Subject: 100 W servo motor for our feeder machines

Hello,

We build small feeding and assembly machines and need an AC servo motor for their axes, 30,000 a year. It runs from our own 220 V three-phase servo drives, which stand in a cabinet. It needs no holding brake.

Ratings are 100 W, 0.32 N m at 3,000 rpm, with 0.95 N m peak and 6,000 rpm at most. It must hold rated torque continuously in 40 °C air, bolted to a 250 x 250 x 6 mm aluminium plate. The drive must know the shaft's angle within a turn as soon as power comes on. It offers 5 V and two RS-422 pairs for this.

The motor must fit our existing brackets and couplings:
- 40 mm square frame, pilot 30 h7 and 2.5 mm high
- two M4 cap screws on a 46 mm circle, put in from the motor's side
- shaft 8 h6, its tip 25 mm from the mounting face, tapped M3, 8 mm deep

Behind the mounting face we have 120 mm. Overall height is 65 mm at most, including the cable connections. The mass must stay under 650 g, since some motors ride on moving arms.

Belts load the shaft with 78 N radially, 20 mm from the face, and up to 54 N pushes it inward. The bearings should last 15,000 hours at 3,000 rpm under both.

The machines are hosed down, so we need IP65 with the cables fitted. Our cables are 5 to 6.2 mm thick. They must come off at the motor without opening it, and leave toward the mounting face, because a guard closes behind.

Insulation must pass 1,500 V to earth. Bare live parts need 1.5 mm through air and 2.5 mm along surfaces.

Regards,
Purchasing, machine division

---

## What the ratings ask

- Power: 0.32 N m x 314 rad/s = 100 W.
- Shaft: the bearing centres lie 6.8 and 68.2 mm behind the face. The front one carries 78 x 88.2 / 61.4 = 112 N, the rear one 34 N. The 54 N thrust comes on top.
- Space: a 40 mm square, less two corners for the M4 heads, leaves a 36 mm stator in a 2 mm wall, 1.2 mm at those corners.

## Main choices

| Choice | Taken | Rejected, and why |
|---|---|---|
| Poles | 12 slots, 10 poles | 9 slots, 6 poles: the yoke grows from 1.9 to 3.1 mm for the same flux density, out of a winding window only 4 mm deep |
| Stator | toothed star in a separate yoke ring | one-piece sheet, wound through slot mouths: at about 45% fill instead of 70%, copper loss rises from 22 to 34 W |
| Housing | aluminium extrusion | steel: 27 cm³ weighs 212 g instead of 73 g, and the motor passes 650 g. Die casting: 1° of draft over 59.5 mm takes 1 mm of the wall |
| Angle sensor | magnet on the shaft's tail, chip facing it | housed optical encoder: adds bearings and a coupling |
| Cable exits | right-angle plugs | straight plugs: 40 + 13.2 (contacts) + 10.2 (gland) = 63.4 mm before the cable bends |

Behind the face come flange 6.5, housing 59.5, rear plate 6.5 and encoder cover 34.5: 107 mm.

## Torque from a 22 mm bore

The stack is 64 sheets of 0.5 mm. Each tooth carries 64 turns of 0.28 mm wire, with four coils in series per phase, in star.

- Flux per pole through the coils, taken as 0.85 T in the gap: 0.637 x 0.85 x 6.9 mm x 32 mm = 0.12 mWb.
- Linkage: 256 turns x 0.933 x 0.12 mWb = 0.0286 Wb.
- Torque at 1.1 A: 1.5 x 5 x 0.0286 x 1.56 = 0.33 N m. Seal drag uses most of the margin, and the iron's drag at 250 Hz has yet to be worked out. If they exceed it, the current must rise, and the winding's heat with it.
- Line voltage at 6,000 rpm: 1.73 x 0.0286 x 3,142 = 156 V peak, against about 310 V in the drive.
- Loss, cold: 3 x 1.1² x 6 ohm = 22 W.

The 2.6 mm teeth run at about 1.4 T, which leaves some room for the 3.5 A peak. Bridges join the teeth at the bore. They are ground to 0.2 mm, because they shunt flux: 0.2 x 32 mm x 2 T = 0.013 mWb each, and the two beside a pole take 0.026 mWb, a fifth of what its coils need. The magnets should just spare it. With 1.37 T of remanence they put 1.37 x 2.1 / (2.1 + 1.05 x 0.45) = 1.12 T into the gap, and 1.12 T x 4.8 mm x 32 mm = 0.172 mWb. Less the bridges' share, 0.146 mWb is left when cold. At 100 °C the magnets give about 9% less, which leaves 0.131 mWb. The 0.12 mWb above then allows only 8% for stray flux, a guess that the torque test must bear out with the motor warm.

The housing is shrunk on with 0.06 mm of interference, 0.036 mm at the worst fit. A housing at an estimated 91 °C loses 0.028 mm of that. The last 0.008 mm presses with about 1.2 MPa, so 1.2 x 3,620 mm² x 0.1 x 18 mm = 8 N m, against 0.95.

Ten neodymium magnets sit in channels of a laminated core under 0.15 mm of glass tape. At 6,000 rpm each pulls 2.35 g x 9.4 mm x 628² = 9 N, which puts about 3 MPa in the tape.

## Shaft, bearings and the way in

The seal's lip gets its own 9 mm track, so the coupling never marks it. An 8 mm bearing could not pass that step, so the front one is a 6900 (10 x 22 x 6). It floats against a 30 N wave washer, which takes up the difference in growth between housing and shaft.

The rear 607 takes all thrust, since it can be clamped from behind. With the washer at its strongest, 38 N, its load is 0.56 x 34 + 1.5 x 92 = 157 N. At a rating of 2.34 kN that gives 18,000 h, or 23,000 h with the washer at its usual 30 N. Bending at the foot of the 8 mm end is 78 N x 16.4 mm / 50.3 mm³ = 25 MPa, light for C45.

The rear bearing goes on last, because 19 mm cannot pass the connection board's 15.5 mm hole. Until then a snout on the rear plate guides the shaft: its 10.4 mm throat leaves 0.2 mm round the 10 mm neck, less than the 0.3 mm air gap.

## Knowing the angle

A brass hub clamps the rear bearing's inner ring and holds an 8 x 2 mm magnet. A moulded mount sets the board 2.8 mm from it; a chip 1.75 mm high then leaves about 1 mm. The chip's zero is stored electronically.

The brief doesn't name the protocol that the drive speaks over its two pairs. Once it is known, the angle chip, the RS-422 driver and the 3.3 V supply have to be chosen and laid out.

## 220 V beside an earthed housing

A ring-shaped board joins 24 coil pins close to the housing. Its tracks aren't in the model yet, and must be laid out to keep the brief's distances. A ring of 0.19 mm polyester film lines the bore there. It needs a notch for the leads, so polyimide tape covers the two joints at the notch, and the film's seam lies over that tape. The earth contact stands 1 mm ahead of the phases, and a cross of ribs and grooves parts the four contacts.

## Two cables past each other

Both plugs point at the load. The encoder plug stands 4 mm off centre on a 1.9 mm plinth, with its outlet turned 20°, so its cable passes beside the power plug. Seven signal leads run inside the cover, looped so that it draws off. Three phase leads and the earth lead lie round the snout.

## Pieces and processes at 30,000 a year

| Pieces | Material | Process | What it asks of the shape |
|---|---|---|---|
| Flange, rear plate, encoder cover | A380 | die casting, seats machined | draft, cored pockets |
| Housing | 6063-T6 | extrusion, bored | one section throughout |
| Star, yoke and rotor sheets | M400-50A | stamping | small corner radii |
| Shaft | C45 | turning, hardening, grinding | wheel reliefs |
| Encoder hub, balance rings | brass C360 | turning | shapes cut from round or hexagon bar |
| Bearing retainer | stainless spring steel 301 | stamping | flat |
| Bobbin caps, encoder mount | PPS-GF40 | moulding | caps parted along the tooth, draft on the mount |
| Sockets, inserts, keepers | PBT-GF30 V0 | moulding | openings along one axis |
| Hoods, gland nuts | PA6-GF30 V0 | moulding, thread cut afterwards | plain cores |
| Gland claws | PA6 | moulding | open fingers |
| Gland sleeves | NBR | moulding | plain tube with rim |
| Gaskets | NBR | die cutting | flat |
| Terminal shield | PET film | die cutting, rolled | open seam |
| Connection and encoder boards | FR4 | etching | round outlines |

Bought in: bearings, seal, O-rings, wave washer, magnets, wire, insulating film and tape, glass tape, terminal pins, contacts, board connector, earth terminal with its washer, and screws.

## Building and opening it

1. Wind the coils on a mandrel, slide them onto the star's teeth, close the yoke over them, solder the board, tape, impregnate and grind.
2. Shrink on the housing. Fit the shield, power socket, earth lead and rear plate.
3. Stand the finished rotor on its tip on an anvil. Bring the flange and housing onto it from both ends and tighten two M3 x 70 tie screws.
4. Press the rear bearing on by its inner ring while the frame hangs free. The force, an estimated 1.9 kN at most, then goes into the anvil and not through the balls.
5. Fit retainer, hub, mount, board, cover, shaft seal and plugs.

In service each plug comes off with four screws, the cover with two.

## Check against the brief

| Target | Verdict |
|---|---|
| 120 mm behind the face | met, 107.4 mm over the cover screws' heads |
| 65 mm high | met, 57.9 mm over the encoder plug |
| 650 g | met, 570 g |
| Frame, pilot, shaft | met: 40 mm square, pilot 30 h7 x 2.5, shaft 8 h6 to 25 mm, M3 x 8; the 8 mm diameter starts 3.6 mm from the face, so couplings must stop there: the buyer has to say whether his grip 21.4 mm or less |
| M4 heads | met only as drawn, 3.8 mm of room round the axis for a head radius of 3.61 mm at most; the general tolerance of ±0.2 mm can use up the rest, so the recesses need a closer one |
| 0.32 and 0.95 N m | to be tested with the motor warm; hardly any margin at rated torque |
| 6,000 rpm | to be tested; the voltage suffices |
| Continuous duty | to be tested; winding estimated at 109 °C, insulation class F |
| 15,000 h | met for fatigue by calculation, 18,000 h at the rear bearing; not shown for the grease at about 91 °C, whose life the bearing maker must state, or offer a hotter grade |
| Angle at power-up | missed so far; the magnet gives it within one turn, but the board in the model has no chips to read and send it |
| IP65 | to be tested |
| 1,500 V and distances | to be tested once the connection board's tracks are laid out; the taped joints keep an estimated 2.6 mm at worst |
| Cables | met: detachable, pointing forward, the encoder's 20° aside; glands for 5 to 6.2 mm, their grip on the thinnest cable to be tested |

Weak spots still open:
- The wire carries 18 A/mm², and no thermistor guards it. The drive must estimate heating from current; unless the buyer confirms that it does, the winding needs a thermistor.
- The plug screws hold in 2.4 mm of M2 thread, and the gasket must seal on their waists; repeated fitting and the IP65 test have to prove both.
- Left straight, the encoder cable crosses the 40 mm width about 48 mm behind the face, so it needs a bend or a tie.

One I don't accept, and count as missed: the housing's estimated 91 °C burns a hand. The hot-surface sign, ISO 7010 W017, is to be printed on its paint, but a sign stops no hand. Before I release the motor for places within reach, the machine needs a perforated guard round it, and a run at rated torque in 40 °C air must show that the housing inside it stays below 100 °C, since at 111 °C the loosest shrink fit has lost its whole 0.036 mm. The guard can't sit on the motor: 3 mm of air and 1 mm of sheet on each side would make it 48 mm wide, against the 40 mm frame. It has to stand on the machine, and its shape must be worked out from the room beside the brackets, which the brief doesn't give. The model has neither the guard nor the printed sign; it shows the motor alone.

design.py (build123d, millimetres) builds the pieces and their assembly, and ends with product, the parts list, where each made piece names the folder of its shop programs. Its other words: bodies: what moves as one, the first standing still; joins: how the copies of a body hold; joints: a tree, each at 0 in the pose drawn; flexible: thin and springy; cables: drawn only; order: each copy with the way it comes from, and how far; show: about six seconds of the product at work; stands: false if it is held, hung or bolted down; mounted: what a wall, door or bench holds; bends: pressed aside as the other moves; in_place: wound, tied or threaded where it sits; carries: the load of its use; yearly: how many are made in a year; spec: the ratings, loads, sizes and flows of such a product; drives: what moves each axis; tolerances: datums, sizes and fits that matter, by piece. Part 1 of 2:

FILE: design.py
"""AC servo motor: 40 mm flange, 220 V, 100 W, 0.32 N m at 3000 rpm, twelve slots, ten poles, magnetic encoder."""

import math

from build123d import *


# The motor's own frame: z along the shaft toward the load, 0 at the mounting face; y toward the plugs.

# Body section, shared by flange, housing, rear plate and cover
SIDE, CORNER_R = 40, 2
RECESS_AT, RECESS_R, BLEND_R = 12.4, 4, 1.8  # two corners leave 7.6 across for the heads of ISO 4762 M4 mounting screws
AXIS_HEIGHT = SIDE / 2
FLANGE_L, HOUSING_L, PLATE_L, COVER_L = 6.5, 59.5, 6.5, 34.5
HOUSING_Z = -FLANGE_L
PLATE_Z = HOUSING_Z - HOUSING_L
COVER_Z = PLATE_Z - PLATE_L
DRAFT, FINE_DRAFT = 1, 0.6
LEAD_IN = 0.3

# Mounting face of the 40 mm servo frame: pilot 30 h7, two holes for M4 on a 46 mm circle
PILOT_D, PILOT_H, EAR_T = 29.99, 2.5, 5
BOLT_CIRCLE, MOUNT_HOLE_D = 46, 4.5
BOLT_AT = BOLT_CIRCLE / 2 * math.sin(math.radians(45))
MOUNT_HOLES = [(-BOLT_AT, BOLT_AT), (BOLT_AT, -BOLT_AT)]
TIE_HOLES = [(BOLT_AT, BOLT_AT), (-BOLT_AT, -BOLT_AT)]
TIE_HOLE_D, TIE_HEAD_D, TIE_HEAD_DEPTH, HOLE_CHAMFER = 3.4, 6, 3.1, 0.2
TIE_L = 70  # the tie screws reach the rear plate

# Spigots, each with an O-ring of 1 mm cord
FRONT_REGISTER_D, STATOR_SEAT_D, COVER_REGISTER_D = 35, 36, 35
SPIGOT_L, SPIGOT_PLAY = 3.3, 0.03
CORD, GLAND_DEPTH, GLAND_W, GLAND_FROM = 1, 0.8, 1.5, 1

# Shaft seal and bearings
SEAL_ID, SEAL_OD, SEAL_W = 9, 20, 4
SEAL_Z = PILOT_H - 0.1 - SEAL_W
FRONT_BEARING = (10, 22, 6)  # 6900: bore, outside, width
REAR_BEARING = (7, 19, 6)  # 607: it takes all thrust, and lasts 23,000 h at 3000 rpm under the rated shaft loads
WAVE_OD, WAVE_ID, WAVE_T, WAVE_H = 21.6, 17.8, 0.3, 1.2  # 2.06 high when free
WAVE_SEAT_Z = SEAL_Z - 1
PRELOAD_BAND, NIP_BAND = 0.05, 0.03  # plus or minus, on the faces that set the wave washer's height and the rear bearing's nip
FRONT_BEARING_Z = WAVE_SEAT_Z - WAVE_H - FRONT_BEARING[2]
FLANGE_WEB_D = 17
FLANGE_POCKET_R, FLANGE_POCKET_W, FLANGE_POCKET_DEPTH, FLANGE_POCKET_ARC = 14, 2.4, 5.5, 72

# Rear plate, from its front seat
WEB_FRONT, WEB_REAR = -0.5, -5
PLATE_WELL_D, PLATE_BOSS_D, PLATE_BOSS_H, PLATE_SHOULDER_D, SHOULDER_RELIEF = 31, 22, 3, 16.6, 0.5
# A snout keeps the leads off the shaft, and its throat guides the rotor until the rear bearing is in
SNOUT_D, SNOUT_H, SNOUT_MOUTH_D, THROAT_D, THROAT_H = 14.6, 13.7, 11.6, 10.4, 5
CORE_DRAFT, CAST_R = 4, 0.5
BEARING_NIP = 0.2  # even the narrowest outer ring stands proud, so the retainer clamps it
REAR_BEARING_Z = PLATE_Z + WEB_REAR - BEARING_NIP
ENCODER_SEAT_D = 30
RETAINER_T, RETAINER_D, RETAINER_HOLE_D, RETAINER_LOBE_R = 1, 19.4, 16.4, 2.5
RETAINER_SCREW_R, RETAINER_ANGLES = 12.2, (90, 210, 330)
EARTH_R, EARTH_ANGLE, EARTH_TAIL_ANGLE, EARTH_PAD_D, EARTH_SCREW_L, M3_CLEAR = 13, 120, 230, 6.6, 6, 3.2
M2_CLEAR, SHORT_SCREW_L = 2.2, 5

# Cover
COVER_SCREWS = [(-17.4, -9.8), (17.4, 9.8)]
COVER_SCREW_L, COVER_HOLE_D, NOTCH_W, NOTCH_DEPTH, COVER_EDGE_R = 40, 2.8, 5.8, 2.1, 0.5
TIP_RELIEF_D, TIP_RELIEF_L = 2.7, 1.8  # room in the housing for the cover screws' tips
COVER_ROOM_D, COVER_ROOM_DRAFT, COVER_FLOOR_T, COVER_REGISTER_L = 34.3, 1.6, 2.5, 4
CORNER_CORE_FROM, CORNER_CORE_TO, CORNER_CORE_DEPTH = 12.6, 18.4, 30

# Stator: a toothed star in a yoke ring
SLOTS, POLES = 12, 10
SHEET_T, SHEETS = 0.5, 64
STACK_L = SHEETS * SHEET_T
STACK_Z = -14.9  # front end of both stacks
STATOR_D, STATOR_BORE = STATOR_SEAT_D + 0.06, 22  # the housing is shrunk on at 170 C, and still grips at 110 C
TOOTH_W, TOOTH_FOOT, TOOTH_TIP, YOKE_FLAT = 2.6, 11.5, 16.7, 16.15
SHOE_HALF, BRIDGE_R, BRIDGE_ARC = 2.1, 11.2, 4  # the bore is ground until the bridges are thin, since they shunt the magnets' flux
CLOCK_D, CLOCK_DEPTH, CLOCK_ANGLE = 1.6, 0.4, 277.5  # a notch in the yoke's rim clocks the sheets in the stack, and the stator in the shrinking jig
BOND = 0.02

# Tooth coil: two bobbin caps, and a liner of film that closes round each side of the winding
WINDOW_FROM, WINDOW_TO = 11.85, 15.85
CAP_PLAY, CAP_END_PLAY, CAP_WALL, SADDLE_H, CHEEK_H, CHEEK_W, CHEEK_LEAD_IN = 0.05, 0.1, 0.8, 1.7, 3.8, 2.4, 0.4
SADDLE_W = TOOTH_W + 2 * CAP_PLAY
FILM_T, LINER_GAP, LINER_LAP, LINER_CUFF, SADDLE_CUFF = 0.125, 0.03, 3, 3, 1.5
COIL_BUILDS = (1.4, 1.9)  # of the end turns, at the tooth's foot and at its tip
COIL_TURNS, MAGNET_WIRE_D, COIL_OHMS = 64, 0.28, 1.5  # 0.329 over the enamel, which fills 70% of the liner; 0.32 N m from 1.1 A, with 22 W lost when cold

# Terminals, which lie outside the winding's window, and connection board
BLOCK_FROM, BLOCK_TO, BLOCK_W, BLOCK_H = 16, 17.2, 5.6, 3.1
PIN_D, PIN_L, PIN_ROOT_L, PIN_COLLAR_D, PIN_NECK_D, PIN_NECK_L, PIN_R, PIN_OFFSET = 0.6, 3.5, 1.5, 1, 0.4, 0.5, 16.6, 2
PIN_Z = PIN_ROOT_L - STACK_L - BLOCK_H
RING_BOARD_OD, RING_BOARD_ID, RING_BOARD_T, PIN_HOLE_D = 35.3, 15.5, 1, 0.8
RING_BOARD_Z = STACK_Z - STACK_L - CHEEK_H - RING_BOARD_T
PHASE_PAD_R, PHASE_HOLE_D, PHASE_ANGLES = 13, 0.7, {"U": 165, "V": 195, "W": 285}
SHIELD_T, SHIELD_L, SHIELD_SEAM, SHIELD_SEAM_ANGLE, SHIELD_NOTCH_W = 0.19, 15.5, 1, 90, 4.4  # a ring of film between terminals and housing; its seam lies over the tape
SHIELD_Z = STACK_Z - STACK_L
PATCH_TOOTH = SLOTS // 4  # its two joints lie at the shield's notch
PATCH_T, PATCH_W, PATCH_LAP, PATCH_SLOPE_L = 0.07, 10, 2.5, 1  # a patch of tape insulates them from the housing and the leads

# Rotor
AIR_GAP, TAPE_T = 0.3, 0.15
ROTOR_D = STATOR_BORE - 2 * AIR_GAP
CORE_BORE, CORE_FLAT, CORE_RIB_R, MAGNET_W, MAGNET_PLAY = 11, 8.4, 9.2, 4.8, 0.05
STACKING_HOLE_D, STACKING_HOLE_R, STACKING_HOLES = 1.2, 7.1, 5
BALANCE_D, BALANCE_T = 20.8, 2.5

# Shaft: 8 h6 x 25, end-tapped M3 x 8
SHAFT_D, SHAFT_OUT, SHAFT_STEP_Z, SHAFT_STEP_L = 7.995, 25, 2.9, 0.7
END_THREAD, END_THREAD_L, END_DRILL_D, END_DRILL_L, END_SINK_D = 3, 8, 2.5, 10, 4.5
JOURNAL_FIT, COLLAR_D, CORE_SEAT_D, NECK_D = 0.004, 12.5, CORE_BORE + 0.08, 10
COLLAR_Z = STACK_Z + BALANCE_T
CORE_END_Z = STACK_Z - STACK_L - BALANCE_T - 0.5
REAR_SHOULDER_Z = REAR_BEARING_Z + REAR_BEARING[2]
RELIEF_W, RELIEF_DEPTH = 0.9, 0.15
TAIL_THREAD, TAIL_PITCH, TAIL_RELIEF_D, TAIL_RELIEF_W = 6, 0.75, 4.8, 1.5
TAIL_Z, SHAFT_END_Z, CENTRE_D = REAR_BEARING_Z - 2, REAR_BEARING_Z - 10, 2

# Encoder
HUB_AF, HUB_L, HUB_NOSE_D, HUB_NOSE_L, HUB_PILOT_D, HUB_PILOT_L = 10, 12.5, 9.8, 3, REAR_BEARING[0] + 0.03, 2.7
SENSOR_MAGNET_D, SENSOR_MAGNET_T, MAGNET_SEAT_D = 8, 2, 8.05
MOUNT_H, MOUNT_WALL, MOUNT_PLAY, MOUNT_POST_D = 15.5, 1.25, 0.1, 4.6
MOUNT_NOTCH_W, MOUNT_NOTCH_H = 5.8, 3.4  # over the retainer's lobes and screws
MOUNT_SCREW_R, MOUNT_ANGLES, MOUNT_SCREW_L = 12.2, (30, 150, 280), 20  # uneven, so it fits one way only
PEG_D, PEG_H, PEG_R, PEG_ANGLES, PEG_POST_D, PEG_HOLE_D = 1.5, 1.6, 12.7, (60, 180), 2.8, 1.6
MOUNT_Z = PLATE_Z + WEB_REAR
ENCODER_BOARD_D, ENCODER_BOARD_T = 30, 1.6
ENCODER_BOARD_Z = MOUNT_Z - MOUNT_H - ENCODER_BOARD_T
HEADER_AT, HEADER_SIZE, HEADER_PITCH, LEAD_PLUG_H = (0, 6.6), (9, 3, 4.7), 1, 6.3  # Molex Pico-Clasp, seven ways
LATCH_GUARD, LEAD_PLUG_GRIP = (4.5, 1.5), 0.03

# Plugs. Their frame: z up from the seat, x toward the load.
POWER_Z, ENCODER_Z, ENCODER_SIDEWAYS = -54, -90, 4
PLINTH_H, PLINTH_RIM, PLINTH_DRAFT = 1.9, 0.2, 3
BLIND_THREAD_L, BLIND_DRILL_D, BLIND_DRILL_L = 3.5, 1.6, 4.2  # in the plinth
BASE_L, BASE_W, BASE_H, BASE_R, BASE_EDGE_R = 20, 17.5, 8.6, 3, 1
HOOD_SCREWS = [(x, y) for x in (-5.25, 5.25) for y in (-6.4, 6.4)]
PAN_D, PAN_H, PAN_WASHER_T = 3.5, 1.3, 0.5
HOOD_SCREW_L, HOOD_THREAD_L, WAIST_D = 11.5, 2.4, 1.5  # one captive screw for both plugs; its tip stays 0.5 off the terminal shield
HOOD_SCREW_REACH = HOOD_SCREW_L - PAN_WASHER_T
CROWN_FROM, CROWN_TO, CROWN_W, CROWN_H, CROWN_BACK_R, CROWN_EDGE_R, SCALLOP_D = -7.9, 9.6, 11.3, 15.9, 5, 2, 3.9
OUTLET_H, COLLAR_R, FLARE_R, FLARE_FROM, COLLAR_FROM, COLLAR_TO = 8.6, 7.35, 5.4, 7.8, 11.2, 13
POWER_OUTLET, ENCODER_OUTLET = (COLLAR_TO, 0, 0), (13.4, 2.4, 20)  # x, y, angle: the encoder cable passes beside the power plug
GLAND_THREAD, GLAND_PITCH, GLAND_THREAD_L, GLAND_RUN_OUT = 12, 0.75, 5, 1.2  # cut after moulding, for want of unscrewing cores
NUT_D, NUT_L, NUT_GRIP_L, NUT_NOSE_D, NUT_HOLE_D, NUT_GAP = 14.4, 10.1, 5.2, 10, 6.5, 0.1
NUT_FLUTES, NUT_FLUTE_D = 36, 0.5
NUT_MOUTH_D, NUT_THREAD_L, NUT_BORE_D, NUT_BORE_L, NUT_CONE_D, NUT_CONE_END_D, NUT_NOSE_T = 12.2, 5.1, 11.25, 6.3, 9.5, 7.8, 1

# Inside the plugs
WINDOW_D, KEY_AT, KEY_NOTCH_D, KEY_D = 8, -3.7, 1.6, 1.5
SOCKET_FOOT, SOCKET_FLOOR, SHROUD_H, SHROUD_OD, SHROUD_ID, SHROUD_LEAD_IN, RIB_D = 1.9, 0.8, 4.6, 10, 8.15, 0.25, 1.2
SKIRT_L, SKIRT_BORE = 5.6, 6.1  # the encoder socket lines the cover's thick wall, so that its leads don't chafe
INSERT_D, INSERT_NOSE_L, INSERT_COLLAR_T, INSERT_LIP_T, KEEPER_T = 8, 5.1, 1.4, 0.6, 0.8
INSERT_PLAY, CONTACT_FLOAT, ENTRY_PLAY, POTTING_PLAY, GATE_FLAT = 0.2, 0.2, 0.35, 0.06, 4.4
INSERT_Z = SOCKET_FLOOR + INSERT_PLAY + INSERT_NOSE_L
KEEPER_Z = INSERT_Z + INSERT_COLLAR_T
EAR_AT, EAR_R, EAR_ROOT_W, EAR_HOLE_D = -5.4, 1.6, 6, 1.8  # a screw through this ear holds insert, contacts and keeper in the hood
INSERT_SCREW_D, INSERT_SCREW_L, INSERT_PILOT_D, INSERT_PILOT_L = 1.6, 5, 1.25, 4.3
HOOD_BORE_D, HOOD_ROOM_H, HOOD_LEAD_IN = 10.2, 13.2, 0.5
GASKET_L, GASKET_W, GASKET_T, GASKET_HOLE_D = 16.6, 17.2, 1, 1.3  # its holes seal on the plain waists of the screws
GASKET_ROOM_L, GASKET_ROOM_H = GASKET_L + 0.6, 0.8 * GASKET_T
JACKET_D, JACKET_L, CABLE_WAY_W, CABLE_WAY_H, CABLE_WAY_L = 6.6, 2, 5.6, 6.5, 11.3  # the cable's jacket ends in the first, its cores go on through the second
HOOD_CORING, ELBOW_CORING = ((8.9, 0), 3.2, 6, 3.9), ((11.6, -3.9), 4.4, 2, 9)  # centre, length, width, depth
# Gland for cables of 5 to 6.2 mm. Sleeve and claw are drawn open, as moulded: the nut's last 2 mm shut them by 1.2 across.
CLAW_SEAT_D, CLAW_SEAT_Z = 9.4, 1
SLEEVE_D, SLEEVE_BORE, SLEEVE_RIM_D, SLEEVE_RIM_T, SLEEVE_SQUEEZE = 7.8, 6, 9.1, 1.2, 0.2
SLEEVE_L = NUT_GAP + NUT_L - NUT_NOSE_T - CLAW_SEAT_Z
CLAW_D, CLAW_L, CLAW_RING_L, CLAW_FINGERS, CLAW_SLOT_W = 9.3, 6.9, 1.2, 6, 1
CLAW_Z = CLAW_SEAT_Z + SLEEVE_RIM_T - SLEEVE_SQUEEZE
# 220 V contacts: a cross of grooves in the socket and of ribs on the insert leaves over 2.5 mm of creepage
CONTACT_AT, CROSS_L, CROSS_RIB_W, CROSS_RIB_H, CROSS_GROOVE_W, CROSS_GROOVE_DEPTH = 1.75, 5.6, 0.8, 1.2, 1.1, 0.5
POWER_CONTACTS = {"U": (CONTACT_AT, CONTACT_AT), "W": (CONTACT_AT, -CONTACT_AT), "V": (-CONTACT_AT, CONTACT_AT), "PE": (-CONTACT_AT, -CONTACT_AT)}
SIGNAL_CIRCLE_R, SIGNAL_NAMES = 2.4, ("5V", "TX+", "TX-", "RX-", "RX+", "0V", "shield")
POWER_PIN, SIGNAL_PIN = (1, 1.5), (0.6, 1.1)  # pin and barrel diameters
PHASE_PIN_OUT, EARTH_PIN_OUT, SIGNAL_PIN_OUT = 2.8, 3.8, 3.5  # the earth makes first and breaks last
BARREL_TOP, PIN_SUNK, SLEEVE_WALL = 0.2, 1.2, 0.3  # the barrels lie under the socket's floor, in potted holes
PHASE_LEAD_D, SIGNAL_LEAD_D = 0.8, 0.6  # AWG 26 and 30, ETFE insulated

UP = (Align.CENTER, Align.CENTER, Align.MIN)
DOWN = (Align.CENTER, Align.CENTER, Align.MAX)


def polar(radius, angle):
    return radius * math.cos(math.radians(angle)), radius * math.sin(math.radians(angle))


def turned_by(point, angle):
    (x, y), (c, s) = point[:2], polar(1, angle)
    return (x * c - y * s, x * s + y * c, *point[2:])


def lean(depth, angle):
    return depth * math.tan(math.radians(angle))


SIGNAL_CONTACTS = dict(zip(SIGNAL_NAMES, [*(polar(SIGNAL_CIRCLE_R, 30 + 60 * k) for k in range(6)), (0, 0)]))
TOOTH_ANGLES = [360 / SLOTS * k for k in range(SLOTS)]
POLE_ANGLES = [360 / POLES * k for k in range(POLES)]
RETAINER_SCREWS = [polar(RETAINER_SCREW_R, a) for a in RETAINER_ANGLES]
MOUNT_SCREWS = [polar(MOUNT_SCREW_R, a) for a in MOUNT_ANGLES]
PEGS = [polar(PEG_R, a) for a in PEG_ANGLES]
EARTH_SCREW = polar(EARTH_R, EARTH_ANGLE)
STACKING_PINS = [polar(STACKING_HOLE_R, 180 / POLES + 360 / STACKING_HOLES * k) for k in range(STACKING_HOLES)]
BOBBIN_PINS = [(PIN_R, -PIN_OFFSET), (PIN_R, PIN_OFFSET)]
CLOCK_NOTCH = polar((STATOR_D + CLOCK_D) / 2 - CLOCK_DEPTH, CLOCK_ANGLE)


# Sketches


def half_section(*points):
    """A closed (radius, z) outline, to be revolved about z."""
    with BuildSketch(Plane.XZ) as section:
        with BuildLine():
            Polyline(*points, close=True)
        make_face()
    return section.sketch


def rounded_outline(corners):
    """A closed outline from (x, y, corner radius)."""
    points, arcs = [Vector(c[:2]) for c in corners], []
    for k, (corner, (_, _, radius)) in enumerate(zip(points, corners)):
        back, on = (points[k - 1] - corner).normalized(), (points[(k + 1) % len(points)] - corner).normalized()
        half = math.radians(back.get_angle(on)) / 2
        leg, crest = radius / math.tan(half), radius / math.sin(half) - radius
        arcs.append((corner + back * leg, corner + (back + on).normalized() * crest, corner + on * leg))
    edges = [e for before, arc in zip(arcs[-1:] + arcs, arcs) for e in (Edge.make_line(before[2], arc[0]), Edge.make_three_point_arc(*arc))]
    with BuildSketch() as outline:
        add(Face(Wire(edges)))
    return outline.sketch


def body_corners(recessed=True):
    h = SIDE / 2
    recess = [(-RECESS_AT, h, BLEND_R), (-RECESS_AT, RECESS_AT, RECESS_R), (-h, RECESS_AT, BLEND_R)]
    half = [(h, h, CORNER_R), *(recess if recessed else [(-h, h, CORNER_R)])]
    return half + [(-x, -y, r) for x, y, r in half]


def star_corners():
    side = [(TOOTH_TIP, TOOTH_W / 2, 0.25), (TOOTH_FOOT, TOOTH_W / 2, 0.25), (TOOTH_FOOT, SHOE_HALF, 0.25),
            (*polar(BRIDGE_R, 180 / SLOTS - BRIDGE_ARC / 2), 0.25)]
    tooth = [(x, -y, r) for x, y, r in side[::-1]] + side
    return [turned_by(c, a) for a in TOOTH_ANGLES for c in tooth]


def yoke_corners():
    side = [(TOOTH_TIP + BOND, TOOTH_W / 2 + BOND, 0.25), (YOKE_FLAT, TOOTH_W / 2 + BOND, 0.15)]
    slot_back = polar(YOKE_FLAT / math.cos(math.pi / SLOTS), 180 / SLOTS)
    notch = [(x, -y, r) for x, y, r in side[::-1]] + side + [(*slot_back, 1)]
    return [turned_by(c, a) for a in TOOTH_ANGLES for c in notch]


def core_corners():
    half = MAGNET_W / 2 + MAGNET_PLAY
    side = [(CORE_FLAT, half, 0.15), (math.sqrt(CORE_RIB_R**2 - half**2), half, 0.25)]
    return [turned_by(c, a) for a in POLE_ANGLES for c in [(x, -y, r) for x, y, r in side[::-1]] + side]


def retainer_corners():
    tip, neck = RETAINER_SCREW_R + RETAINER_LOBE_R, RETAINER_D / 2 / math.cos(math.radians(20))
    side = [(tip, RETAINER_LOBE_R, RETAINER_LOBE_R - 0.1), (RETAINER_D / 2, RETAINER_LOBE_R, 1), (*polar(neck, 40), RETAINER_D / 2)]
    lobe = [(x, -y, r) for x, y, r in side[::-1]] + side
    return [turned_by(c, a) for a in RETAINER_ANGLES for c in lobe]


def cast_pocket(sketch, depth, way, draft):
    """A pocket of a die casting: drafted, with a rounded floor."""
    with BuildPart() as pocket:
        extrude(sketch, depth, dir=(0, 0, way), taper=draft)
        fillet(pocket.edges().group_by(Axis.Z)[0 if way < 0 else -1], CAST_R)
    return pocket.part


def spigot_skin(register_d, root_z, way):
    """The outside of a spigot from its root to its tip, with the O-ring's groove."""
    r, floor = (register_d - SPIGOT_PLAY) / 2, register_d / 2 - GLAND_DEPTH
    steps = [(r, 0), (r, GLAND_FROM), (floor, GLAND_FROM), (floor, GLAND_FROM + GLAND_W), (r, GLAND_FROM + GLAND_W),
             (r, SPIGOT_L - LEAD_IN), (r - LEAD_IN, SPIGOT_L)]
    return [(radius, root_z + way * along) for radius, along in steps]


def flange_pockets():
    with BuildSketch(Plane.XY.offset(-FLANGE_L - SPIGOT_L)) as pockets:
        for k in range(4):
            SlotArc(Edge.make_circle(FLANGE_POCKET_R, start_angle=90 * k + 45 - FLANGE_POCKET_ARC / 2, end_angle=90 * k + 45 + FLANGE_POCKET_ARC / 2),
                    FLANGE_POCKET_W)
    return pockets.sketch


def corner_cores():
    width, middle = CORNER_CORE_TO - CORNER_CORE_FROM, (CORNER_CORE_TO + CORNER_CORE_FROM) / 2
    with BuildSketch() as cores:
        with Locations((middle, middle), (-middle, -middle)):
            RectangleRounded(width, width, 2.2)
    return cores.sketch


def arch(radius, plane):
    """The section of a hood's collar: round above the outlet's axis, with drafted sides down to the seat."""
    foot, shoulder = radius / math.cos(math.radians(DRAFT)) + lean(OUTLET_H, DRAFT), polar(radius, DRAFT)
    with BuildSketch(plane) as section:
        with BuildLine():
            Polyline((-shoulder[0], shoulder[1]), (-foot, -OUTLET_H), (foot, -OUTLET_H), shoulder)
            ThreePointArc(shoulder, (0, radius), (-shoulder[0], shoulder[1]))
        make_face()
    return section.sketch


def outlet_plane(x, y=0, angle=0):
    """Across a hood's outlet, with z along the cable."""
    return Plane((x, y, OUTLET_H), x_dir=(*polar(1, angle + 90), 0), z_dir=(*polar(1, angle), 0))


# Frame


def make_front_flange():
    seal, seat, tip = SEAL_OD / 2, FRONT_BEARING[1] / 2, -FLANGE_L - SPIGOT_L
    with BuildPart() as flange:
        extrude(rounded_outline(body_corners(recessed=False)), EAR_T, dir=(0, 0, -1), taper=DRAFT)
        extrude(rounded_outline(body_corners()), FLANGE_L, dir=(0, 0, -1), taper=DRAFT)
        revolve(half_section((0, PILOT_H), (PILOT_D / 2 - LEAD_IN, PILOT_H), (PILOT_D / 2, PILOT_H - LEAD_IN), (PILOT_D / 2, 0), (0, 0)), Axis.Z)
        revolve(half_section((0, -FLANGE_L), *spigot_skin(FRONT_REGISTER_D, -FLANGE_L, -1), (0, tip)), Axis.Z)
        # Seal seat, web and the seat in which the 6900 bearing floats
        revolve(half_section((0, PILOT_H), (seal + LEAD_IN / 2, PILOT_H), (seal, PILOT_H - LEAD_IN), (seal, SEAL_Z), (FLANGE_WEB_D / 2, SEAL_Z),
                             (FLANGE_WEB_D / 2, WAVE_SEAT_Z), (seat, WAVE_SEAT_Z), (seat, tip + LEAD_IN), (seat + LEAD_IN, tip), (0, tip)),
                Axis.Z, mode=Mode.SUBTRACT)
        add(cast_pocket(flange_pockets(), FLANGE_POCKET_DEPTH, 1, CORE_DRAFT), mode=Mode.SUBTRACT)
        with Locations(*MOUNT_HOLES):
            CounterSinkHole(MOUNT_HOLE_D / 2, MOUNT_HOLE_D / 2 + HOLE_CHAMFER, counter_sink_angle=90)
        with Locations(*TIE_HOLES):
            CounterBoreHole(TIE_HOLE_D / 2, TIE_HEAD_D / 2, TIE_HEAD_DEPTH)
            Cone(TIE_HEAD_D / 2, TIE_HEAD_D / 2 + HOLE_CHAMFER, HOLE_CHAMFER, align=DOWN, mode=Mode.SUBTRACT)
    return flange.part


def seat_plane(z, height, sideways=0):
    """A plug's frame on the top of a piece."""
    return Plane((sideways, height, z), x_dir=(0, 0, 1), z_dir=(0, 1, 0))


def socket_window(plane):
    with BuildSketch(plane) as window:
        Circle(WINDOW_D / 2)
        with Locations((KEY_AT, 0)):
            Circle(KEY_NOTCH_D / 2)
    return window.sketch


def hood_threads(plane):
    with BuildSketch(plane) as holes:
        with Locations(*HOOD_SCREWS):
            Circle(1)  # M2
    return holes.sketch


POWER_SEAT = seat_plane(POWER_Z - HOUSING_Z, SIDE / 2)
ENCODER_SEAT = seat_plane(ENCODER_Z - COVER_Z, SIDE / 2 + PLINTH_H, ENCODER_SIDEWAYS)


def make_stator_housing():
    front, rear, shoulder = FRONT_REGISTER_D / 2, STATOR_SEAT_D / 2, STACK_Z - HOUSING_Z
    with BuildPart() as housing:
        extrude(rounded_outline(body_corners()), HOUSING_L, dir=(0, 0, -1))
        revolve(half_section((0, 0), (front + LEAD_IN, 0), (front, -2 * LEAD_IN), (front, shoulder), (rear, shoulder),
                             (rear, 2 * LEAD_IN - HOUSING_L), (rear + LEAD_IN, -HOUSING_L), (0, -HOUSING_L)), Axis.Z, mode=Mode.SUBTRACT)
        with Locations(*TIE_HOLES):
            Hole(TIE_HOLE_D / 2)
        with Locations(*[(x, y, -HOUSING_L) for x, y in COVER_SCREWS]):
            Cylinder(TIP_RELIEF_D / 2, TIP_RELIEF_L, align=UP, mode=Mode.SUBTRACT)
        extrude(socket_window(POWER_SEAT), -SIDE / 4, mode=Mode.SUBTRACT)
        extrude(hood_threads(POWER_SEAT), -SIDE / 4, mode=Mode.SUBTRACT)
    return housing.part


def plate_hollow(stock=0):
    """The cast hollow of the plate's front, round the bearing boss, the snout and the earth screw's pad."""
    boss, floor, top = PLATE_BOSS_D / 2, PLATE_WELL_D / 2 - lean(SPIGOT_L - WEB_FRONT, 2 * CORE_DRAFT), SPIGOT_L + stock
    with BuildPart() as hollow:
        with BuildSketch(Plane.XZ) as well:
            Polygon((0, top), (0, PLATE_BOSS_H), (boss - lean(PLATE_BOSS_H - WEB_FRONT, CORE_DRAFT), PLATE_BOSS_H), (boss, WEB_FRONT), (floor, WEB_FRONT),
                    (floor + lean(top - WEB_FRONT, 2 * CORE_DRAFT), top), align=None)
            fillet(well.vertices().group_by(Axis.Y)[0], CAST_R)
        revolve(axis=Axis.Z)
        with Locations((*EARTH_SCREW, WEB_FRONT)):
            Cone(EARTH_PAD_D / 2 + lean(SPIGOT_L - WEB_FRONT, CORE_DRAFT), EARTH_PAD_D / 2 - lean(stock, CORE_DRAFT), top - WEB_FRONT, align=UP, mode=Mode.SUBTRACT)
    return hollow.part


def snout():
    root = SNOUT_D / 2 + lean(SNOUT_H - PLATE_BOSS_H, CORE_DRAFT / 2)
    with BuildSketch(Plane.XZ) as section:
        Polygon((0, 0), (root + 2 * CAST_R, 0), (root + 2 * CAST_R, PLATE_BOSS_H), (root, PLATE_BOSS_H), (SNOUT_D / 2, SNOUT_H), (0, SNOUT_H), align=None)
        fillet(section.vertices().sort_by_distance((root, PLATE_BOSS_H, 0))[0], CAST_R)
    return section.sketch


def make_rear_plate():
    seat, shoulder, recess, tip = REAR_BEARING[1] / 2, PLATE_SHOULDER_D / 2, ENCODER_SEAT_D / 2, -PLATE_L - SPIGOT_L
    floor, throat = REAR_SHOULDER_Z - PLATE_Z, THROAT_D / 2
    with BuildPart() as plate:
        extrude(rounded_outline(body_corners()), PLATE_L, dir=(0, 0, -1), taper=DRAFT)
        revolve(half_section((0, 0), *spigot_skin(STATOR_SEAT_D, 0, 1), (0, SPIGOT_L)), Axis.Z)
        revolve(half_section((0, -PLATE_L), *spigot_skin(COVER_REGISTER_D, -PLATE_L, -1), (0, tip)), Axis.Z)
        add(plate_hollow(), mode=Mode.SUBTRACT)
        revolve(snout(), Axis.Z)
        # The snout's funnel and throat, the seat of the 607 bearing and the encoder's seat, all in line
        revolve(half_section((0, SNOUT_H), (SNOUT_MOUTH_D / 2, SNOUT_H), (throat, THROAT_H), (throat, floor + SHOULDER_RELIEF), (shoulder, floor + SHOULDER_RELIEF),
                             (shoulder, floor), (seat, floor), (seat, WEB_REAR + LEAD_IN), (seat + LEAD_IN, WEB_REAR), (recess, WEB_REAR),
                             (recess, tip + LEAD_IN), (recess + LEAD_IN, tip), (0, tip)), Axis.Z, mode=Mode.SUBTRACT)
        for thread, spots in ((3, [*TIE_HOLES, EARTH_SCREW]), (2.5, COVER_SCREWS), (2, [*RETAINER_SCREWS, *MOUNT_SCREWS])):
            with Locations(*spots):
                Hole(thread / 2)
    return plate.part


def cover_notches():
    with BuildSketch(Plane.XY.offset(NOTCH_DEPTH - COVER_L)) as notches:
        for x, y in COVER_SCREWS:
            with Locations((x + math.copysign(NOTCH_W / 2, x), y)):
                SlotOverall(2 * NOTCH_W, NOTCH_W)
    return notches.sketch


def cover_room(stock=0):
    depth, mouth = COVER_L - COVER_FLOOR_T, COVER_ROOM_D / 2
    with BuildSketch(Plane.XZ) as room:
        Polygon((0, stock), (0, -depth), (mouth - lean(depth, COVER_ROOM_DRAFT), -depth), (mouth + lean(stock, COVER_ROOM_DRAFT), stock), align=None)
        fillet(room.vertices().group_by(Axis.Y)[0].sort_by(Axis.X)[-1], 1.5)
    return room.sketch


def cover_body(stock=0):
    """The cover's outside, with the plinth on which the encoder plug stands."""
    with BuildPart() as body:
        extrude(Pos(0, 0, stock) * rounded_outline(body_corners()), COVER_L + stock, dir=(0, 0, -1), taper=FINE_DRAFT)
        fillet(body.edges().group_by(Axis.Z)[0], COVER_EDGE_R)
        with BuildSketch(ENCODER_SEAT.offset(-PLINTH_H - 1)):
            RectangleRounded(BASE_L + 4 * PLINTH_RIM, BASE_W + 4 * PLINTH_RIM, BASE_R + 2 * PLINTH_RIM)
        extrude(amount=PLINTH_H + 1 + stock, taper=PLINTH_DRAFT)
        fillet([edge for edge in body.edges(Select.LAST) if edge.bounding_box().max.Y < SIDE / 2], CAST_R)
    return body.part


def make_encoder_cover():
    register, drill = COVER_REGISTER_D / 2, BLIND_DRILL_D / 2
    with BuildPart() as cover:
        add(cover_body())
        extrude(cover_notches(), NOTCH_DEPTH, dir=(0, 0, -1), taper=-CORE_DRAFT, mode=Mode.SUBTRACT)
        revolve(cover_room(), Axis.Z, mode=Mode.SUBTRACT)
        add(cast_pocket(corner_cores(), CORNER_CORE_DEPTH, -1, COVER_ROOM_DRAFT), mode=Mode.SUBTRACT)
        revolve(half_section((0, 0), (register + LEAD_IN, 0), (register, -2 * LEAD_IN), (register, -COVER_REGISTER_L), (0, -COVER_REGISTER_L)),
                Axis.Z, mode=Mode.SUBTRACT)
        with Locations(*COVER_SCREWS):
            Hole(COVER_HOLE_D / 2)
        extrude(socket_window(ENCODER_SEAT), -SIDE / 4, mode=Mode.SUBTRACT)
        extrude(hood_threads(ENCODER_SEAT), -BLIND_THREAD_L, mode=Mode.SUBTRACT)
        with Locations(ENCODER_SEAT), Locations(*[(x, y, -BLIND_DRILL_L) for x, y in HOOD_SCREWS]):
            Cylinder(drill, BLIND_DRILL_L, align=UP, mode=Mode.SUBTRACT)
            Cone(0, drill, lean(drill, 31), align=DOWN, mode=Mode.SUBTRACT)
    return cover.part


def make_bearing_retainer():
    with BuildPart() as retainer:
        extrude(rounded_outline(retainer_corners()), RETAINER_T)
        Hole(RETAINER_HOLE_D / 2)
        with Locations(*RETAINER_SCREWS):
            Hole(M2_CLEAR / 2)
    return retainer.part


# Stator


def make_star_lamination():
    with BuildPart() as star:
        extrude(rounded_outline(star_corners()), SHEET_T)
        Hole(STATOR_BORE / 2)
    return star.part


def make_yoke_lamination():
    with BuildPart() as yoke:
        Cylinder(STATOR_D / 2, SHEET_T, align=UP)
        extrude(rounded_outline(yoke_corners()), SHEET_T, mode=Mode.SUBTRACT)
        with Locations(CLOCK_NOTCH):
            Hole(CLOCK_D / 2)
    return yoke.part


def tooth_plane(radius):
    """Across a tooth, at the middle of the stack."""
    return Plane.YZ.offset(radius).shift_origin((radius, 0, -STACK_L / 2))


def tooth_band(radius, width, overhang, corner):
    with BuildSketch(tooth_plane(radius)) as band:
        RectangleRounded(width, STACK_L + 2 * overhang, corner)
    return band.sketch


def slot_side(x, gap):
    """The y of a line that runs at this gap from the middle of the slot."""
    return lean(x, 180 / SLOTS) - gap / math.cos(math.pi / SLOTS)


def bobbin_cap(way):
    """A saddle for the end turns, between two cheeks; z = 0 is the end of the tooth, and way points off the stack."""
    height, align = CHEEK_H - CAP_END_PLAY, UP if way > 0 else DOWN
    with BuildPart() as cap:
        with Locations(((WINDOW_FROM + WINDOW_TO) / 2, 0, way * CAP_END_PLAY)):
            Box(WINDOW_TO - WINDOW_FROM, SADDLE_W, SADDLE_H - CAP_END_PLAY, align=align)
        fillet(cap.edges().filter_by(Axis.X).group_by(Axis.Z)[-1 if way > 0 else 0], 0.3)
        with Locations(*[(x, 0, way * CAP_END_PLAY) for x in (WINDOW_FROM - CAP_WALL / 2, WINDOW_TO + CAP_WALL / 2)]):
            Box(CAP_WALL, CHEEK_W, height, align=align)
    return cap.part


def make_bobbin_front():
    with BuildPart() as cap:
        add(bobbin_cap(1))
        # The outer cheek leads the yoke's notch onto the tooth
        tip = cap.faces().group_by(Axis.Z)[-1].sort_by(Axis.X)[-1]
        chamfer(tip.edges().sort_by(Axis.X)[1:], CHEEK_LEAD_IN)
    return cap.part


def make_bobbin_rear():
    with BuildPart() as cap:
        add(bobbin_cap(-1))
        with Locations(((BLOCK_FROM + BLOCK_TO) / 2, 0, -CAP_END_PLAY)):
            Box(BLOCK_TO - BLOCK_FROM, BLOCK_W, BLOCK_H - CAP_END_PLAY, align=DOWN)
        with Locations(*[(x, y, PIN_ROOT_L - BLOCK_H) for x, y in BOBBIN_PINS]):
            add(make_bobbin_pin(), mode=Mode.SUBTRACT)
    return cap.part


def liner_line():
    """The middle of the film, from the inner flap round the shoe, the tooth and the yoke to the outer flap, which laps over it."""
    foot, top, tooth = WINDOW_FROM - FILM_T / 2, WINDOW_TO + FILM_T / 2, (SADDLE_W + FILM_T) / 2
    outer, inner, lap_from = LINER_GAP + FILM_T / 2, LINER_GAP + 1.5 * FILM_T + BOND / 2, WINDOW_FROM + 2 * FILM_T
    return [(lap_from + LINER_LAP, slot_side(lap_from + LINER_LAP, inner)), (foot, slot_side(foot, inner)), (foot, tooth), (top, tooth),
            (top, slot_side(top, outer)), (lap_from, slot_side(lap_from, outer))]


LINER_NOTCH_Y = SADDLE_W / 2 + 3 * FILM_T


def make_slot_liner():
    """Insulates one side of a coil from the iron and from its neighbour; z = 0 is the middle of the stack."""
    with BuildPart() as liner:
        with BuildSketch():
            with BuildLine():
                FilletPolyline(*liner_line(), radius=1.5 * FILM_T)
            trace(line_width=FILM_T)
        extrude(amount=STACK_L / 2 + LINER_CUFF, both=True)
        # The wall on the tooth is cut back where the turns cross the saddles
        with Locations(*[(WINDOW_FROM, 0, way * (STACK_L / 2 + SADDLE_CUFF + LINER_CUFF)) for way in (-1, 1)]):
            Box(SIDE, 2 * LINER_NOTCH_Y, 2 * LINER_CUFF, mode=Mode.SUBTRACT)
    return liner.part


def make_coil():
    # The room that the turns take, as one solid
    gap = LINER_GAP + 2 * FILM_T + BOND
    with BuildPart() as coil:
        loft([tooth_band(x, 2 * slot_side(x, gap), SADDLE_H + build, build + 0.3) for x, build in zip((WINDOW_FROM, WINDOW_TO), COIL_BUILDS)])
        extrude(tooth_band(WINDOW_FROM, SADDLE_W + 2 * FILM_T, SADDLE_H, 0.2), WINDOW_TO - WINDOW_FROM, mode=Mode.SUBTRACT)
        chamfer(coil.edges().group_by(Axis.X)[0] + coil.edges().group_by(Axis.X)[-1], FILM_T)
    return coil.part


def make_bobbin_pin():
    with BuildPart() as pin:
        Cylinder(PIN_D / 2, PIN_L, align=DOWN)
        chamfer(pin.edges().group_by(Axis.Z)[0], 0.15)
        with Locations((0, 0, -PIN_ROOT_L / 2)):
            Cylinder(PIN_D, PIN_NECK_L, mode=Mode.SUBTRACT)
            Cylinder(PIN_NECK_D / 2, PIN_NECK_L)  # keys the pin in the moulding
        with Locations((0, 0, -PIN_ROOT_L)):
            Cylinder(PIN_COLLAR_D / 2, CHEEK_H - BLOCK_H, align=DOWN)  # the coil's end is wrapped on this collar
    return pin.part


SHIELD_NOTCH_Z = POWER_Z + SHIELD_NOTCH_W / 2 - SHIELD_Z


def make_terminal_shield():
    """Lines the housing from the stack to the rear plate, with a notch for the socket's leads."""
    radius = STATOR_SEAT_D / 2
    with BuildPart() as shield:
        with BuildSketch(Plane.XZ.rotated((0, 0, SHIELD_SEAM_ANGLE + SHIELD_SEAM / 2))):
            with Locations((radius, 0)):
                Rectangle(SHIELD_T, SHIELD_L, align=(Align.MAX, Align.MAX))
        revolve(axis=Axis.Z, revolution_arc=360 - SHIELD_SEAM)
        with Locations((0, radius, SHIELD_NOTCH_Z)):
            Box(SHIELD_NOTCH_W, SHIELD_NOTCH_W, SHIELD_L, align=DOWN, mode=Mode.SUBTRACT)
    return shield.part


def patch_form(skin=0):
    """What the tape lies on: a terminal block, the board's rim, the pins' tips and the board's rear face, which is z = 0."""
    rim, block, pins = RING_BOARD_OD / 2 + skin, BLOCK_TO + skin, math.hypot(PIN_R, PIN_OFFSET)
    collar_h, tip = CHEEK_H - BLOCK_H, STACK_Z + PIN_Z - PIN_L - RING_BOARD_Z - skin
    front = RING_BOARD_T + collar_h + PATCH_LAP
    with BuildPart() as form:
        revolve(half_section((0, front), (rim, front), (rim, -skin), (pins + PIN_D / 4, tip), (pins - PIN_D / 4, tip), (pins - PATCH_SLOPE_L, -skin), (0, -skin)), Axis.Z)
        with BuildSketch(Plane.XZ):
            Polygon((block, front), (block, RING_BOARD_T + collar_h), (2 * rim - block, RING_BOARD_T - collar_h), (2 * rim - block, front), align=None)
        extrude(amount=PATCH_W, both=True, mode=Mode.SUBTRACT)
    return form.part


def make_terminal_tape():
    """Folded round the board's rim, over the two joints that the shield's notch would leave open."""
    inner_end = PIN_R - PATCH_SLOPE_L - PATCH_LAP
    with BuildPart() as tape:
        add(patch_form(PATCH_T))
        add(patch_form(), mode=Mode.SUBTRACT)
        with Locations((inner_end, 0)):
            Box(SIDE, PATCH_W, SIDE, align=(Align.MIN, Align.CENTER, Align.CENTER), mode=Mode.INTERSECT)
    return tape.part


def make_connection_board():
    with BuildPart() as board:
        with BuildSketch():
            Circle(RING_BOARD_OD / 2)
            Circle(RING_BOARD_ID / 2, mode=Mode.SUBTRACT)
            with Locations(*[turned_by(pin, a) for a in TOOTH_ANGLES for pin in BOBBIN_PINS]):
                Circle(PIN_HOLE_D / 2, mode=Mode.SUBTRACT)
            with Locations(*[polar(PHASE_PAD_R, a) for a in PHASE_ANGLES.values()]):
                Circle(PHASE_HOLE_D / 2, mode=Mode.SUBTRACT)
        extrude(amount=RING_BOARD_T)
    return board.part


# Rotor


def shaft_front():
    """(radius, z) from the tip to the collar's front face."""
    out, track, journal = SHAFT_D / 2, SEAL_ID / 2, (FRONT_BEARING[0] + JOURNAL_FIT) / 2
    journal_z = FRONT_BEARING_Z + FRONT_BEARING[2]
    return [(out - LEAD_IN, SHAFT_OUT), (out, SHAFT_OUT - LEAD_IN), (out, SHAFT_STEP_Z + SHAFT_STEP_L), (track, SHAFT_STEP_Z),
            (track, journal_z + 1), (journal, journal_z), (journal, FRONT_BEARING_Z), (COLLAR_D / 2, FRONT_BEARING_Z)]


def shaft_rear():
    """(radius, z) from the tail to the collar's rear face."""
    tail, journal, core = TAIL_THREAD / 2, (REAR_BEARING[0] + JOURNAL_FIT) / 2, CORE_SEAT_D / 2
    return [(tail - 0.5, SHAFT_END_Z), (tail, SHAFT_END_Z + 0.5), (tail, TAIL_Z), (journal - LEAD_IN, TAIL_Z), (journal, TAIL_Z + LEAD_IN),
            (journal, REAR_SHOULDER_Z), (NECK_D / 2, REAR_SHOULDER_Z), (NECK_D / 2, CORE_END_Z - 1.5), (core, CORE_END_Z), (core, COLLAR_Z),
            (COLLAR_D / 2, COLLAR_Z)]


# Reliefs for the grinding wheel and the threading tool: z of the rear edge, width, floor diameter
SHAFT_RELIEFS = [(FRONT_BEARING_Z, RELIEF_W, FRONT_BEARING[0] - 2 * RELIEF_DEPTH), (REAR_SHOULDER_Z - RELIEF_W, RELIEF_W, REAR_BEARING[0] - 2 * RELIEF_DEPTH),
                 (TAIL_Z - TAIL_RELIEF_W, TAIL_RELIEF_W, TAIL_RELIEF_D)]

def make_shaft():
    thread, drill = END_THREAD / 2, END_DRILL_D / 2
    with BuildPart() as shaft:
        revolve(half_section((0, SHAFT_OUT), *shaft_front(), *shaft_rear()[::-1], (0, SHAFT_END_Z)), Axis.Z)
        for z, width, floor in SHAFT_RELIEFS:
            revolve(half_section((floor / 2, z), (COLLAR_D, z), (COLLAR_D, z + width), (floor / 2, z + width)), Axis.Z, mode=Mode.SUBTRACT)
        revolve(half_section((0, SHAFT_OUT), (END_SINK_D / 2, SHAFT_OUT), (thread, SHAFT_OUT - lean(END_SINK_D / 2 - thread, 60)),
                             (thread, SHAFT_OUT - END_THREAD_L), (drill, SHAFT_OUT - END_THREAD_L), (drill, SHAFT_OUT - END_DRILL_L),
                             (0, SHAFT_OUT - END_DRILL_L - lean(drill, 31))), Axis.Z, mode=Mode.SUBTRACT)
        with Locations((0, 0, SHAFT_END_Z)):
            Cone(CENTRE_D / 2, 0, lean(CENTRE_D / 2, 60), align=UP, mode=Mode.SUBTRACT)
    return shaft.part


def make_rotor_lamination():
    with BuildPart() as core:
        extrude(rounded_outline(core_corners()), SHEET_T)
        Hole(CORE_BORE / 2)
        with Locations(*STACKING_PINS):
            Hole(STACKING_HOLE_D / 2)
    return core.part


def make_magnet():
    with BuildPart() as magnet:
        with BuildSketch():
            Circle(ROTOR_D / 2 - TAPE_T)
            with Locations((CORE_FLAT + BOND, 0)):
                Rectangle(ROTOR_D, MAGNET_W, align=(Align.MIN, Align.CENTER), mode=Mode.INTERSECT)
            chamfer(vertices().group_by(Axis.X)[0], 0.2)
        extrude(amount=-STACK_L)
    return magnet.part


def make_magnet_wrap():
    with BuildPart() as wrap:
        Cylinder(ROTOR_D / 2, STACK_L, align=DOWN)
        Hole(ROTOR_D / 2 - TAPE_T)
    return wrap.part


def make_balance_ring():
    with BuildPart() as ring:
        Cylinder(BALANCE_D / 2, BALANCE_T, align=UP)
        Hole(CORE_BORE / 2)
        chamfer(ring.edges().filter_by(GeomType.CIRCLE), LEAD_IN)
    return ring.part


# Encoder


def make_encoder_hub():
    """A nut that clamps the rear bearing's inner ring and carries the sensor magnet."""
    corner, pilot, thread, seat = HUB_AF / math.sqrt(3), HUB_PILOT_D / 2, TAIL_THREAD / 2, MAGNET_SEAT_D / 2
    floor = SENSOR_MAGNET_T - HUB_L
    with BuildPart() as hub:
        with BuildSketch():
            RegularPolygon(corner, 6)
        extrude(amount=-HUB_L)
        revolve(half_section((HUB_NOSE_D / 2, 0), (HUB_NOSE_D / 2, -HUB_NOSE_L), (HUB_NOSE_D / 2 + 1, -HUB_NOSE_L - 1), (HUB_AF, -HUB_NOSE_L - 1), (HUB_AF, 0)),
                Axis.Z, mode=Mode.SUBTRACT)
        revolve(half_section((0, 0), (pilot + LEAD_IN, 0), (pilot, -LEAD_IN), (pilot, -HUB_PILOT_L), (thread, -HUB_PILOT_L), (thread, floor), (seat, floor),
                             (seat, LEAD_IN - HUB_L), (seat + LEAD_IN, -HUB_L), (0, -HUB_L)), Axis.Z, mode=Mode.SUBTRACT)
    return hub.part


def mount_notches():
    with BuildPart() as notches:
        with BuildSketch():
            with Locations(*[Location((*polar(ENCODER_SEAT_D / 2, a), 0), (0, 0, a)) for a in RETAINER_ANGLES]):
                Rectangle(4 * MOUNT_WALL, MOUNT_NOTCH_W)
        extrude(amount=MOUNT_NOTCH_H, dir=(0, 0, -1), taper=CORE_DRAFT)
    return notches.part


def make_encoder_mount():
    radius, taper = (ENCODER_SEAT_D - MOUNT_PLAY) / 2, lean(MOUNT_H, FINE_DRAFT)
    room = radius - MOUNT_WALL
    with BuildPart() as mount:
        revolve(half_section((room, 0), (radius, 0), (radius - taper, -MOUNT_H), (room - taper, -MOUNT_H)), Axis.Z)
        for spots, post_d in ((MOUNT_SCREWS, MOUNT_POST_D), (PEGS, PEG_POST_D)):
            with Locations(*spots):
                Cone(post_d / 2 + taper, post_d / 2, MOUNT_H, align=DOWN)
        fillet([edge for edge in mount.edges() if edge.geom_type not in (GeomType.LINE, GeomType.CIRCLE)], 0.6)
        with Locations(*MOUNT_SCREWS):
            Cone(M2_CLEAR / 2, M2_CLEAR / 2 + taper, MOUNT_H, align=DOWN, mode=Mode.SUBTRACT)
        with Locations(*[(x, y, -MOUNT_H) for x, y in PEGS]):
            Cylinder(PEG_D / 2, PEG_H, align=DOWN)
        chamfer(mount.edges().group_by(Axis.Z)[0], LEAD_IN)
        add(mount_notches(), mode=Mode.SUBTRACT)
    return mount.part


def make_encoder_board():
    with BuildPart() as board:
        with BuildSketch():
            Circle(ENCODER_BOARD_D / 2)
            with Locations(*MOUNT_SCREWS):
                Circle(M2_CLEAR / 2, mode=Mode.SUBTRACT)
            with Locations(*PEGS):
                Circle(PEG_HOLE_D / 2, mode=Mode.SUBTRACT)
        extrude(amount=ENCODER_BOARD_T)
    return board.part


def lead_plug_section(grip=0):
    with BuildSketch(Plane.XY.offset(-1)) as section:
        Rectangle(HEADER_SIZE[0] - 1.2 + grip, HEADER_SIZE[1] - 1 + grip)
        with Locations((0, 0.8)):
            Rectangle(HEADER_SIZE[0] - 0.6, 0.3)  # key ribs
    return section.sketch


def make_board_header():
    with BuildPart() as header:
        Box(*HEADER_SIZE, align=DOWN)
        with Locations((0, -(HEADER_SIZE[1] + LATCH_GUARD[1]) / 2)):
            Box(*LATCH_GUARD, HEADER_SIZE[2], align=DOWN)
        extrude(lead_plug_section(), -HEADER_SIZE[2], mode=Mode.SUBTRACT)
    return header.part


def make_lead_plug():
    with BuildPart() as plug:
        extrude(lead_plug_section(LEAD_PLUG_GRIP), 1 - LEAD_PLUG_H)
        with Locations((0, 0, -LEAD_PLUG_H)):
            Box(HEADER_SIZE[0], HEADER_SIZE[1] - 0.1, 1.5, align=UP)
    return plug.part


# Plugs


def hood_corings(angled):
    """Hollows in the underside of a hood, outside its gasket, with their depths."""
    corings = []
    for centre, length, width, depth in [HOOD_CORING] + [ELBOW_CORING] * angled:
        with BuildSketch() as coring:
            with Locations(centre):
                RectangleRounded(length, width, 0.7)
        corings.append((coring.sketch, depth))
    return corings


def insert_ear(play=0):
    root = (-INSERT_D / 2 + 1, EAR_ROOT_W / 2 + play)
    with BuildSketch() as ear:
        with Locations((EAR_AT, 0)):
            Circle(EAR_R + play)
        flank = polar(EAR_R + play, 120)
        Polygon((root[0], -root[1]), root, (EAR_AT + flank[0], flank[1]), (EAR_AT + flank[0], -flank[1]), align=None)
    return ear.sketch


def hood_room():
    """All that the mould's core takes out for the socket, the insert, its screw and the cable's cores."""
    bore, grip = HOOD_BORE_D / 2, (INSERT_D + INSERT_PLAY) / 2
    with BuildPart() as room:
        revolve(half_section((0, 0), (bore + HOOD_LEAD_IN, 0), (bore + HOOD_LEAD_IN, GASKET_ROOM_H), (bore, GASKET_ROOM_H + 1.5 * HOOD_LEAD_IN),
                             (bore - lean(KEEPER_Z, FINE_DRAFT), KEEPER_Z), (grip, KEEPER_Z), (grip, KEEPER_Z + KEEPER_T),
                             (grip - 0.15, HOOD_ROOM_H - 0.6), (grip - 0.75, HOOD_ROOM_H), (0, HOOD_ROOM_H)), Axis.Z)
        extrude(insert_ear(INSERT_PLAY), KEEPER_Z, taper=FINE_DRAFT)
    return room.part


def cable_way(outlet):
    with BuildSketch(outlet) as way:
        SlotOverall(CABLE_WAY_H, CABLE_WAY_W, rotation=90)
    return way.sketch


def hood(outlet_at):
    outlet, angled = outlet_plane(*outlet_at), outlet_at[2] != 0
    thread, seat = GLAND_THREAD / 2, CLAW_SEAT_D / 2
    with BuildPart() as crown:
        with BuildSketch(Plane.XY.offset(BASE_H - 1)):
            with Locations(((CROWN_FROM + CROWN_TO) / 2, 0)):
                Rectangle(CROWN_TO - CROWN_FROM, CROWN_W)
        extrude(amount=CROWN_H - BASE_H + 1, taper=DRAFT)
        fillet(crown.edges().group_by(Axis.Z)[-1].sort_by(Axis.X)[0], CROWN_BACK_R)
        fillet([e for e in crown.edges() if e.center().Z > BASE_H - 0.9 and (abs(e.center().Y) > 1 or e.center().X > 0)], CROWN_EDGE_R)
    with BuildPart() as shell:
        with BuildSketch():
            RectangleRounded(BASE_L, BASE_W, BASE_R)
        extrude(amount=BASE_H, taper=DRAFT)
        fillet(shell.edges().group_by(Axis.Z)[-1], BASE_EDGE_R)
        add(crown.part)
        loft([arch(FLARE_R, outlet_plane(FLARE_FROM)), arch(COLLAR_R, outlet_plane(COLLAR_FROM))])
        extrude(arch(COLLAR_R, outlet_plane(COLLAR_FROM)), COLLAR_TO - COLLAR_FROM)
        if angled:
            loft([arch(COLLAR_R - 0.15, outlet_plane(COLLAR_TO)), arch(COLLAR_R - 0.25, outlet.offset(3.5))])
            extrude(arch(COLLAR_R - 0.5, outlet), -3)
            split(bisect_by=outlet, keep=Keep.BOTTOM)
        gland = half_section((0, 0), (thread, 0), (thread, GLAND_THREAD_L - 0.5), (thread - 0.5, GLAND_THREAD_L), (seat + 0.15, GLAND_THREAD_L),
                             (seat, CLAW_SEAT_Z), (0, CLAW_SEAT_Z))
        revolve(outlet * gland, Axis(outlet.origin, outlet.z_dir))
        with Locations(outlet.offset(CLAW_SEAT_Z)):
            Cone(JACKET_D / 2 - lean(JACKET_L + CLAW_SEAT_Z, FINE_DRAFT), JACKET_D / 2, JACKET_L + CLAW_SEAT_Z, align=DOWN, mode=Mode.SUBTRACT)
        extrude(cable_way(outlet), CABLE_WAY_L, dir=-outlet.z_dir, taper=FINE_DRAFT, mode=Mode.SUBTRACT)
        add(hood_room(), mode=Mode.SUBTRACT)
        with Locations((EAR_AT, 0, KEEPER_Z)):
            Cone(EAR_R + 0.1, EAR_R + 0.2, HOOD_ROOM_H - KEEPER_Z, align=UP)  # takes the insert's screw, and keys the keeper
            Cylinder(INSERT_PILOT_D / 2, INSERT_PILOT_L, align=UP, mode=Mode.SUBTRACT)
        with Locations(*[(0, side * INSERT_D / 2, KEEPER_Z + KEEPER_T) for side in (-1, 1)]):
            Cone(RIB_D / 2, RIB_D / 2 + 0.1, HOOD_ROOM_H - KEEPER_Z - KEEPER_T + 0.2, align=UP)  # hold the keeper down
        Box(GASKET_ROOM_L, 2 * BASE_W, GASKET_ROOM_H, align=UP, mode=Mode.SUBTRACT)  # the hood stands on its ends, which set the gasket's squeeze
        for coring, depth in hood_corings(angled):
            extrude(coring, depth, taper=DRAFT, mode=Mode.SUBTRACT)
        with Locations(*HOOD_SCREWS):
            Cone(M2_CLEAR / 2 + lean(BASE_H, FINE_DRAFT), M2_CLEAR / 2, BASE_H, align=UP, mode=Mode.SUBTRACT)
            with Locations((0, 0, BASE_H)):
                Cone(SCALLOP_D / 2, SCALLOP_D / 2 + lean(BASE_H, DRAFT), BASE_H, align=UP, mode=Mode.SUBTRACT)
    return shell.part


def make_power_hood():
    return hood(POWER_OUTLET)


def make_encoder_hood():
    return hood(ENCODER_OUTLET)


def make_plug_gasket():
    with BuildPart() as gasket:
        with BuildSketch():
            RectangleRounded(GASKET_L, GASKET_W, 1.5)
            Circle(HOOD_BORE_D / 2, mode=Mode.SUBTRACT)
            with Locations(*HOOD_SCREWS):
                Circle(GASKET_HOLE_D / 2, mode=Mode.SUBTRACT)
        extrude(amount=GASKET_T)
    return gasket.part


def nut_room():
    return half_section((0, 0), (NUT_MOUTH_D / 2, 0), (NUT_MOUTH_D / 2, GLAND_RUN_OUT), (NUT_BORE_D / 2, GLAND_RUN_OUT), (NUT_BORE_D / 2, NUT_BORE_L),
                        (NUT_CONE_D / 2, NUT_BORE_L + 0.2), (NUT_CONE_END_D / 2, NUT_L - NUT_NOSE_T), (NUT_HOLE_D / 2, NUT_L - NUT_NOSE_T), (NUT_HOLE_D / 2, NUT_L), (0, NUT_L))


def moulded_nut():
    with BuildPart() as nut:
        revolve(half_section((0, 0), (NUT_D / 2, 0), (NUT_D / 2 - lean(NUT_GRIP_L, DRAFT), NUT_GRIP_L), (NUT_NOSE_D / 2, NUT_L), (0, NUT_L)), Axis.Z)
        fillet(nut.edges().group_by(Axis.Z)[-1], 0.5)
        with PolarLocations(NUT_D / 2, NUT_FLUTES, start_angle=180 / NUT_FLUTES):
            Cone(NUT_FLUTE_D / 2, NUT_FLUTE_D / 2 + lean(NUT_GRIP_L + 1, DRAFT), NUT_GRIP_L + 1, align=UP, mode=Mode.SUBTRACT)
        revolve(nut_room(), Axis.Z, mode=Mode.SUBTRACT)
    return nut.part
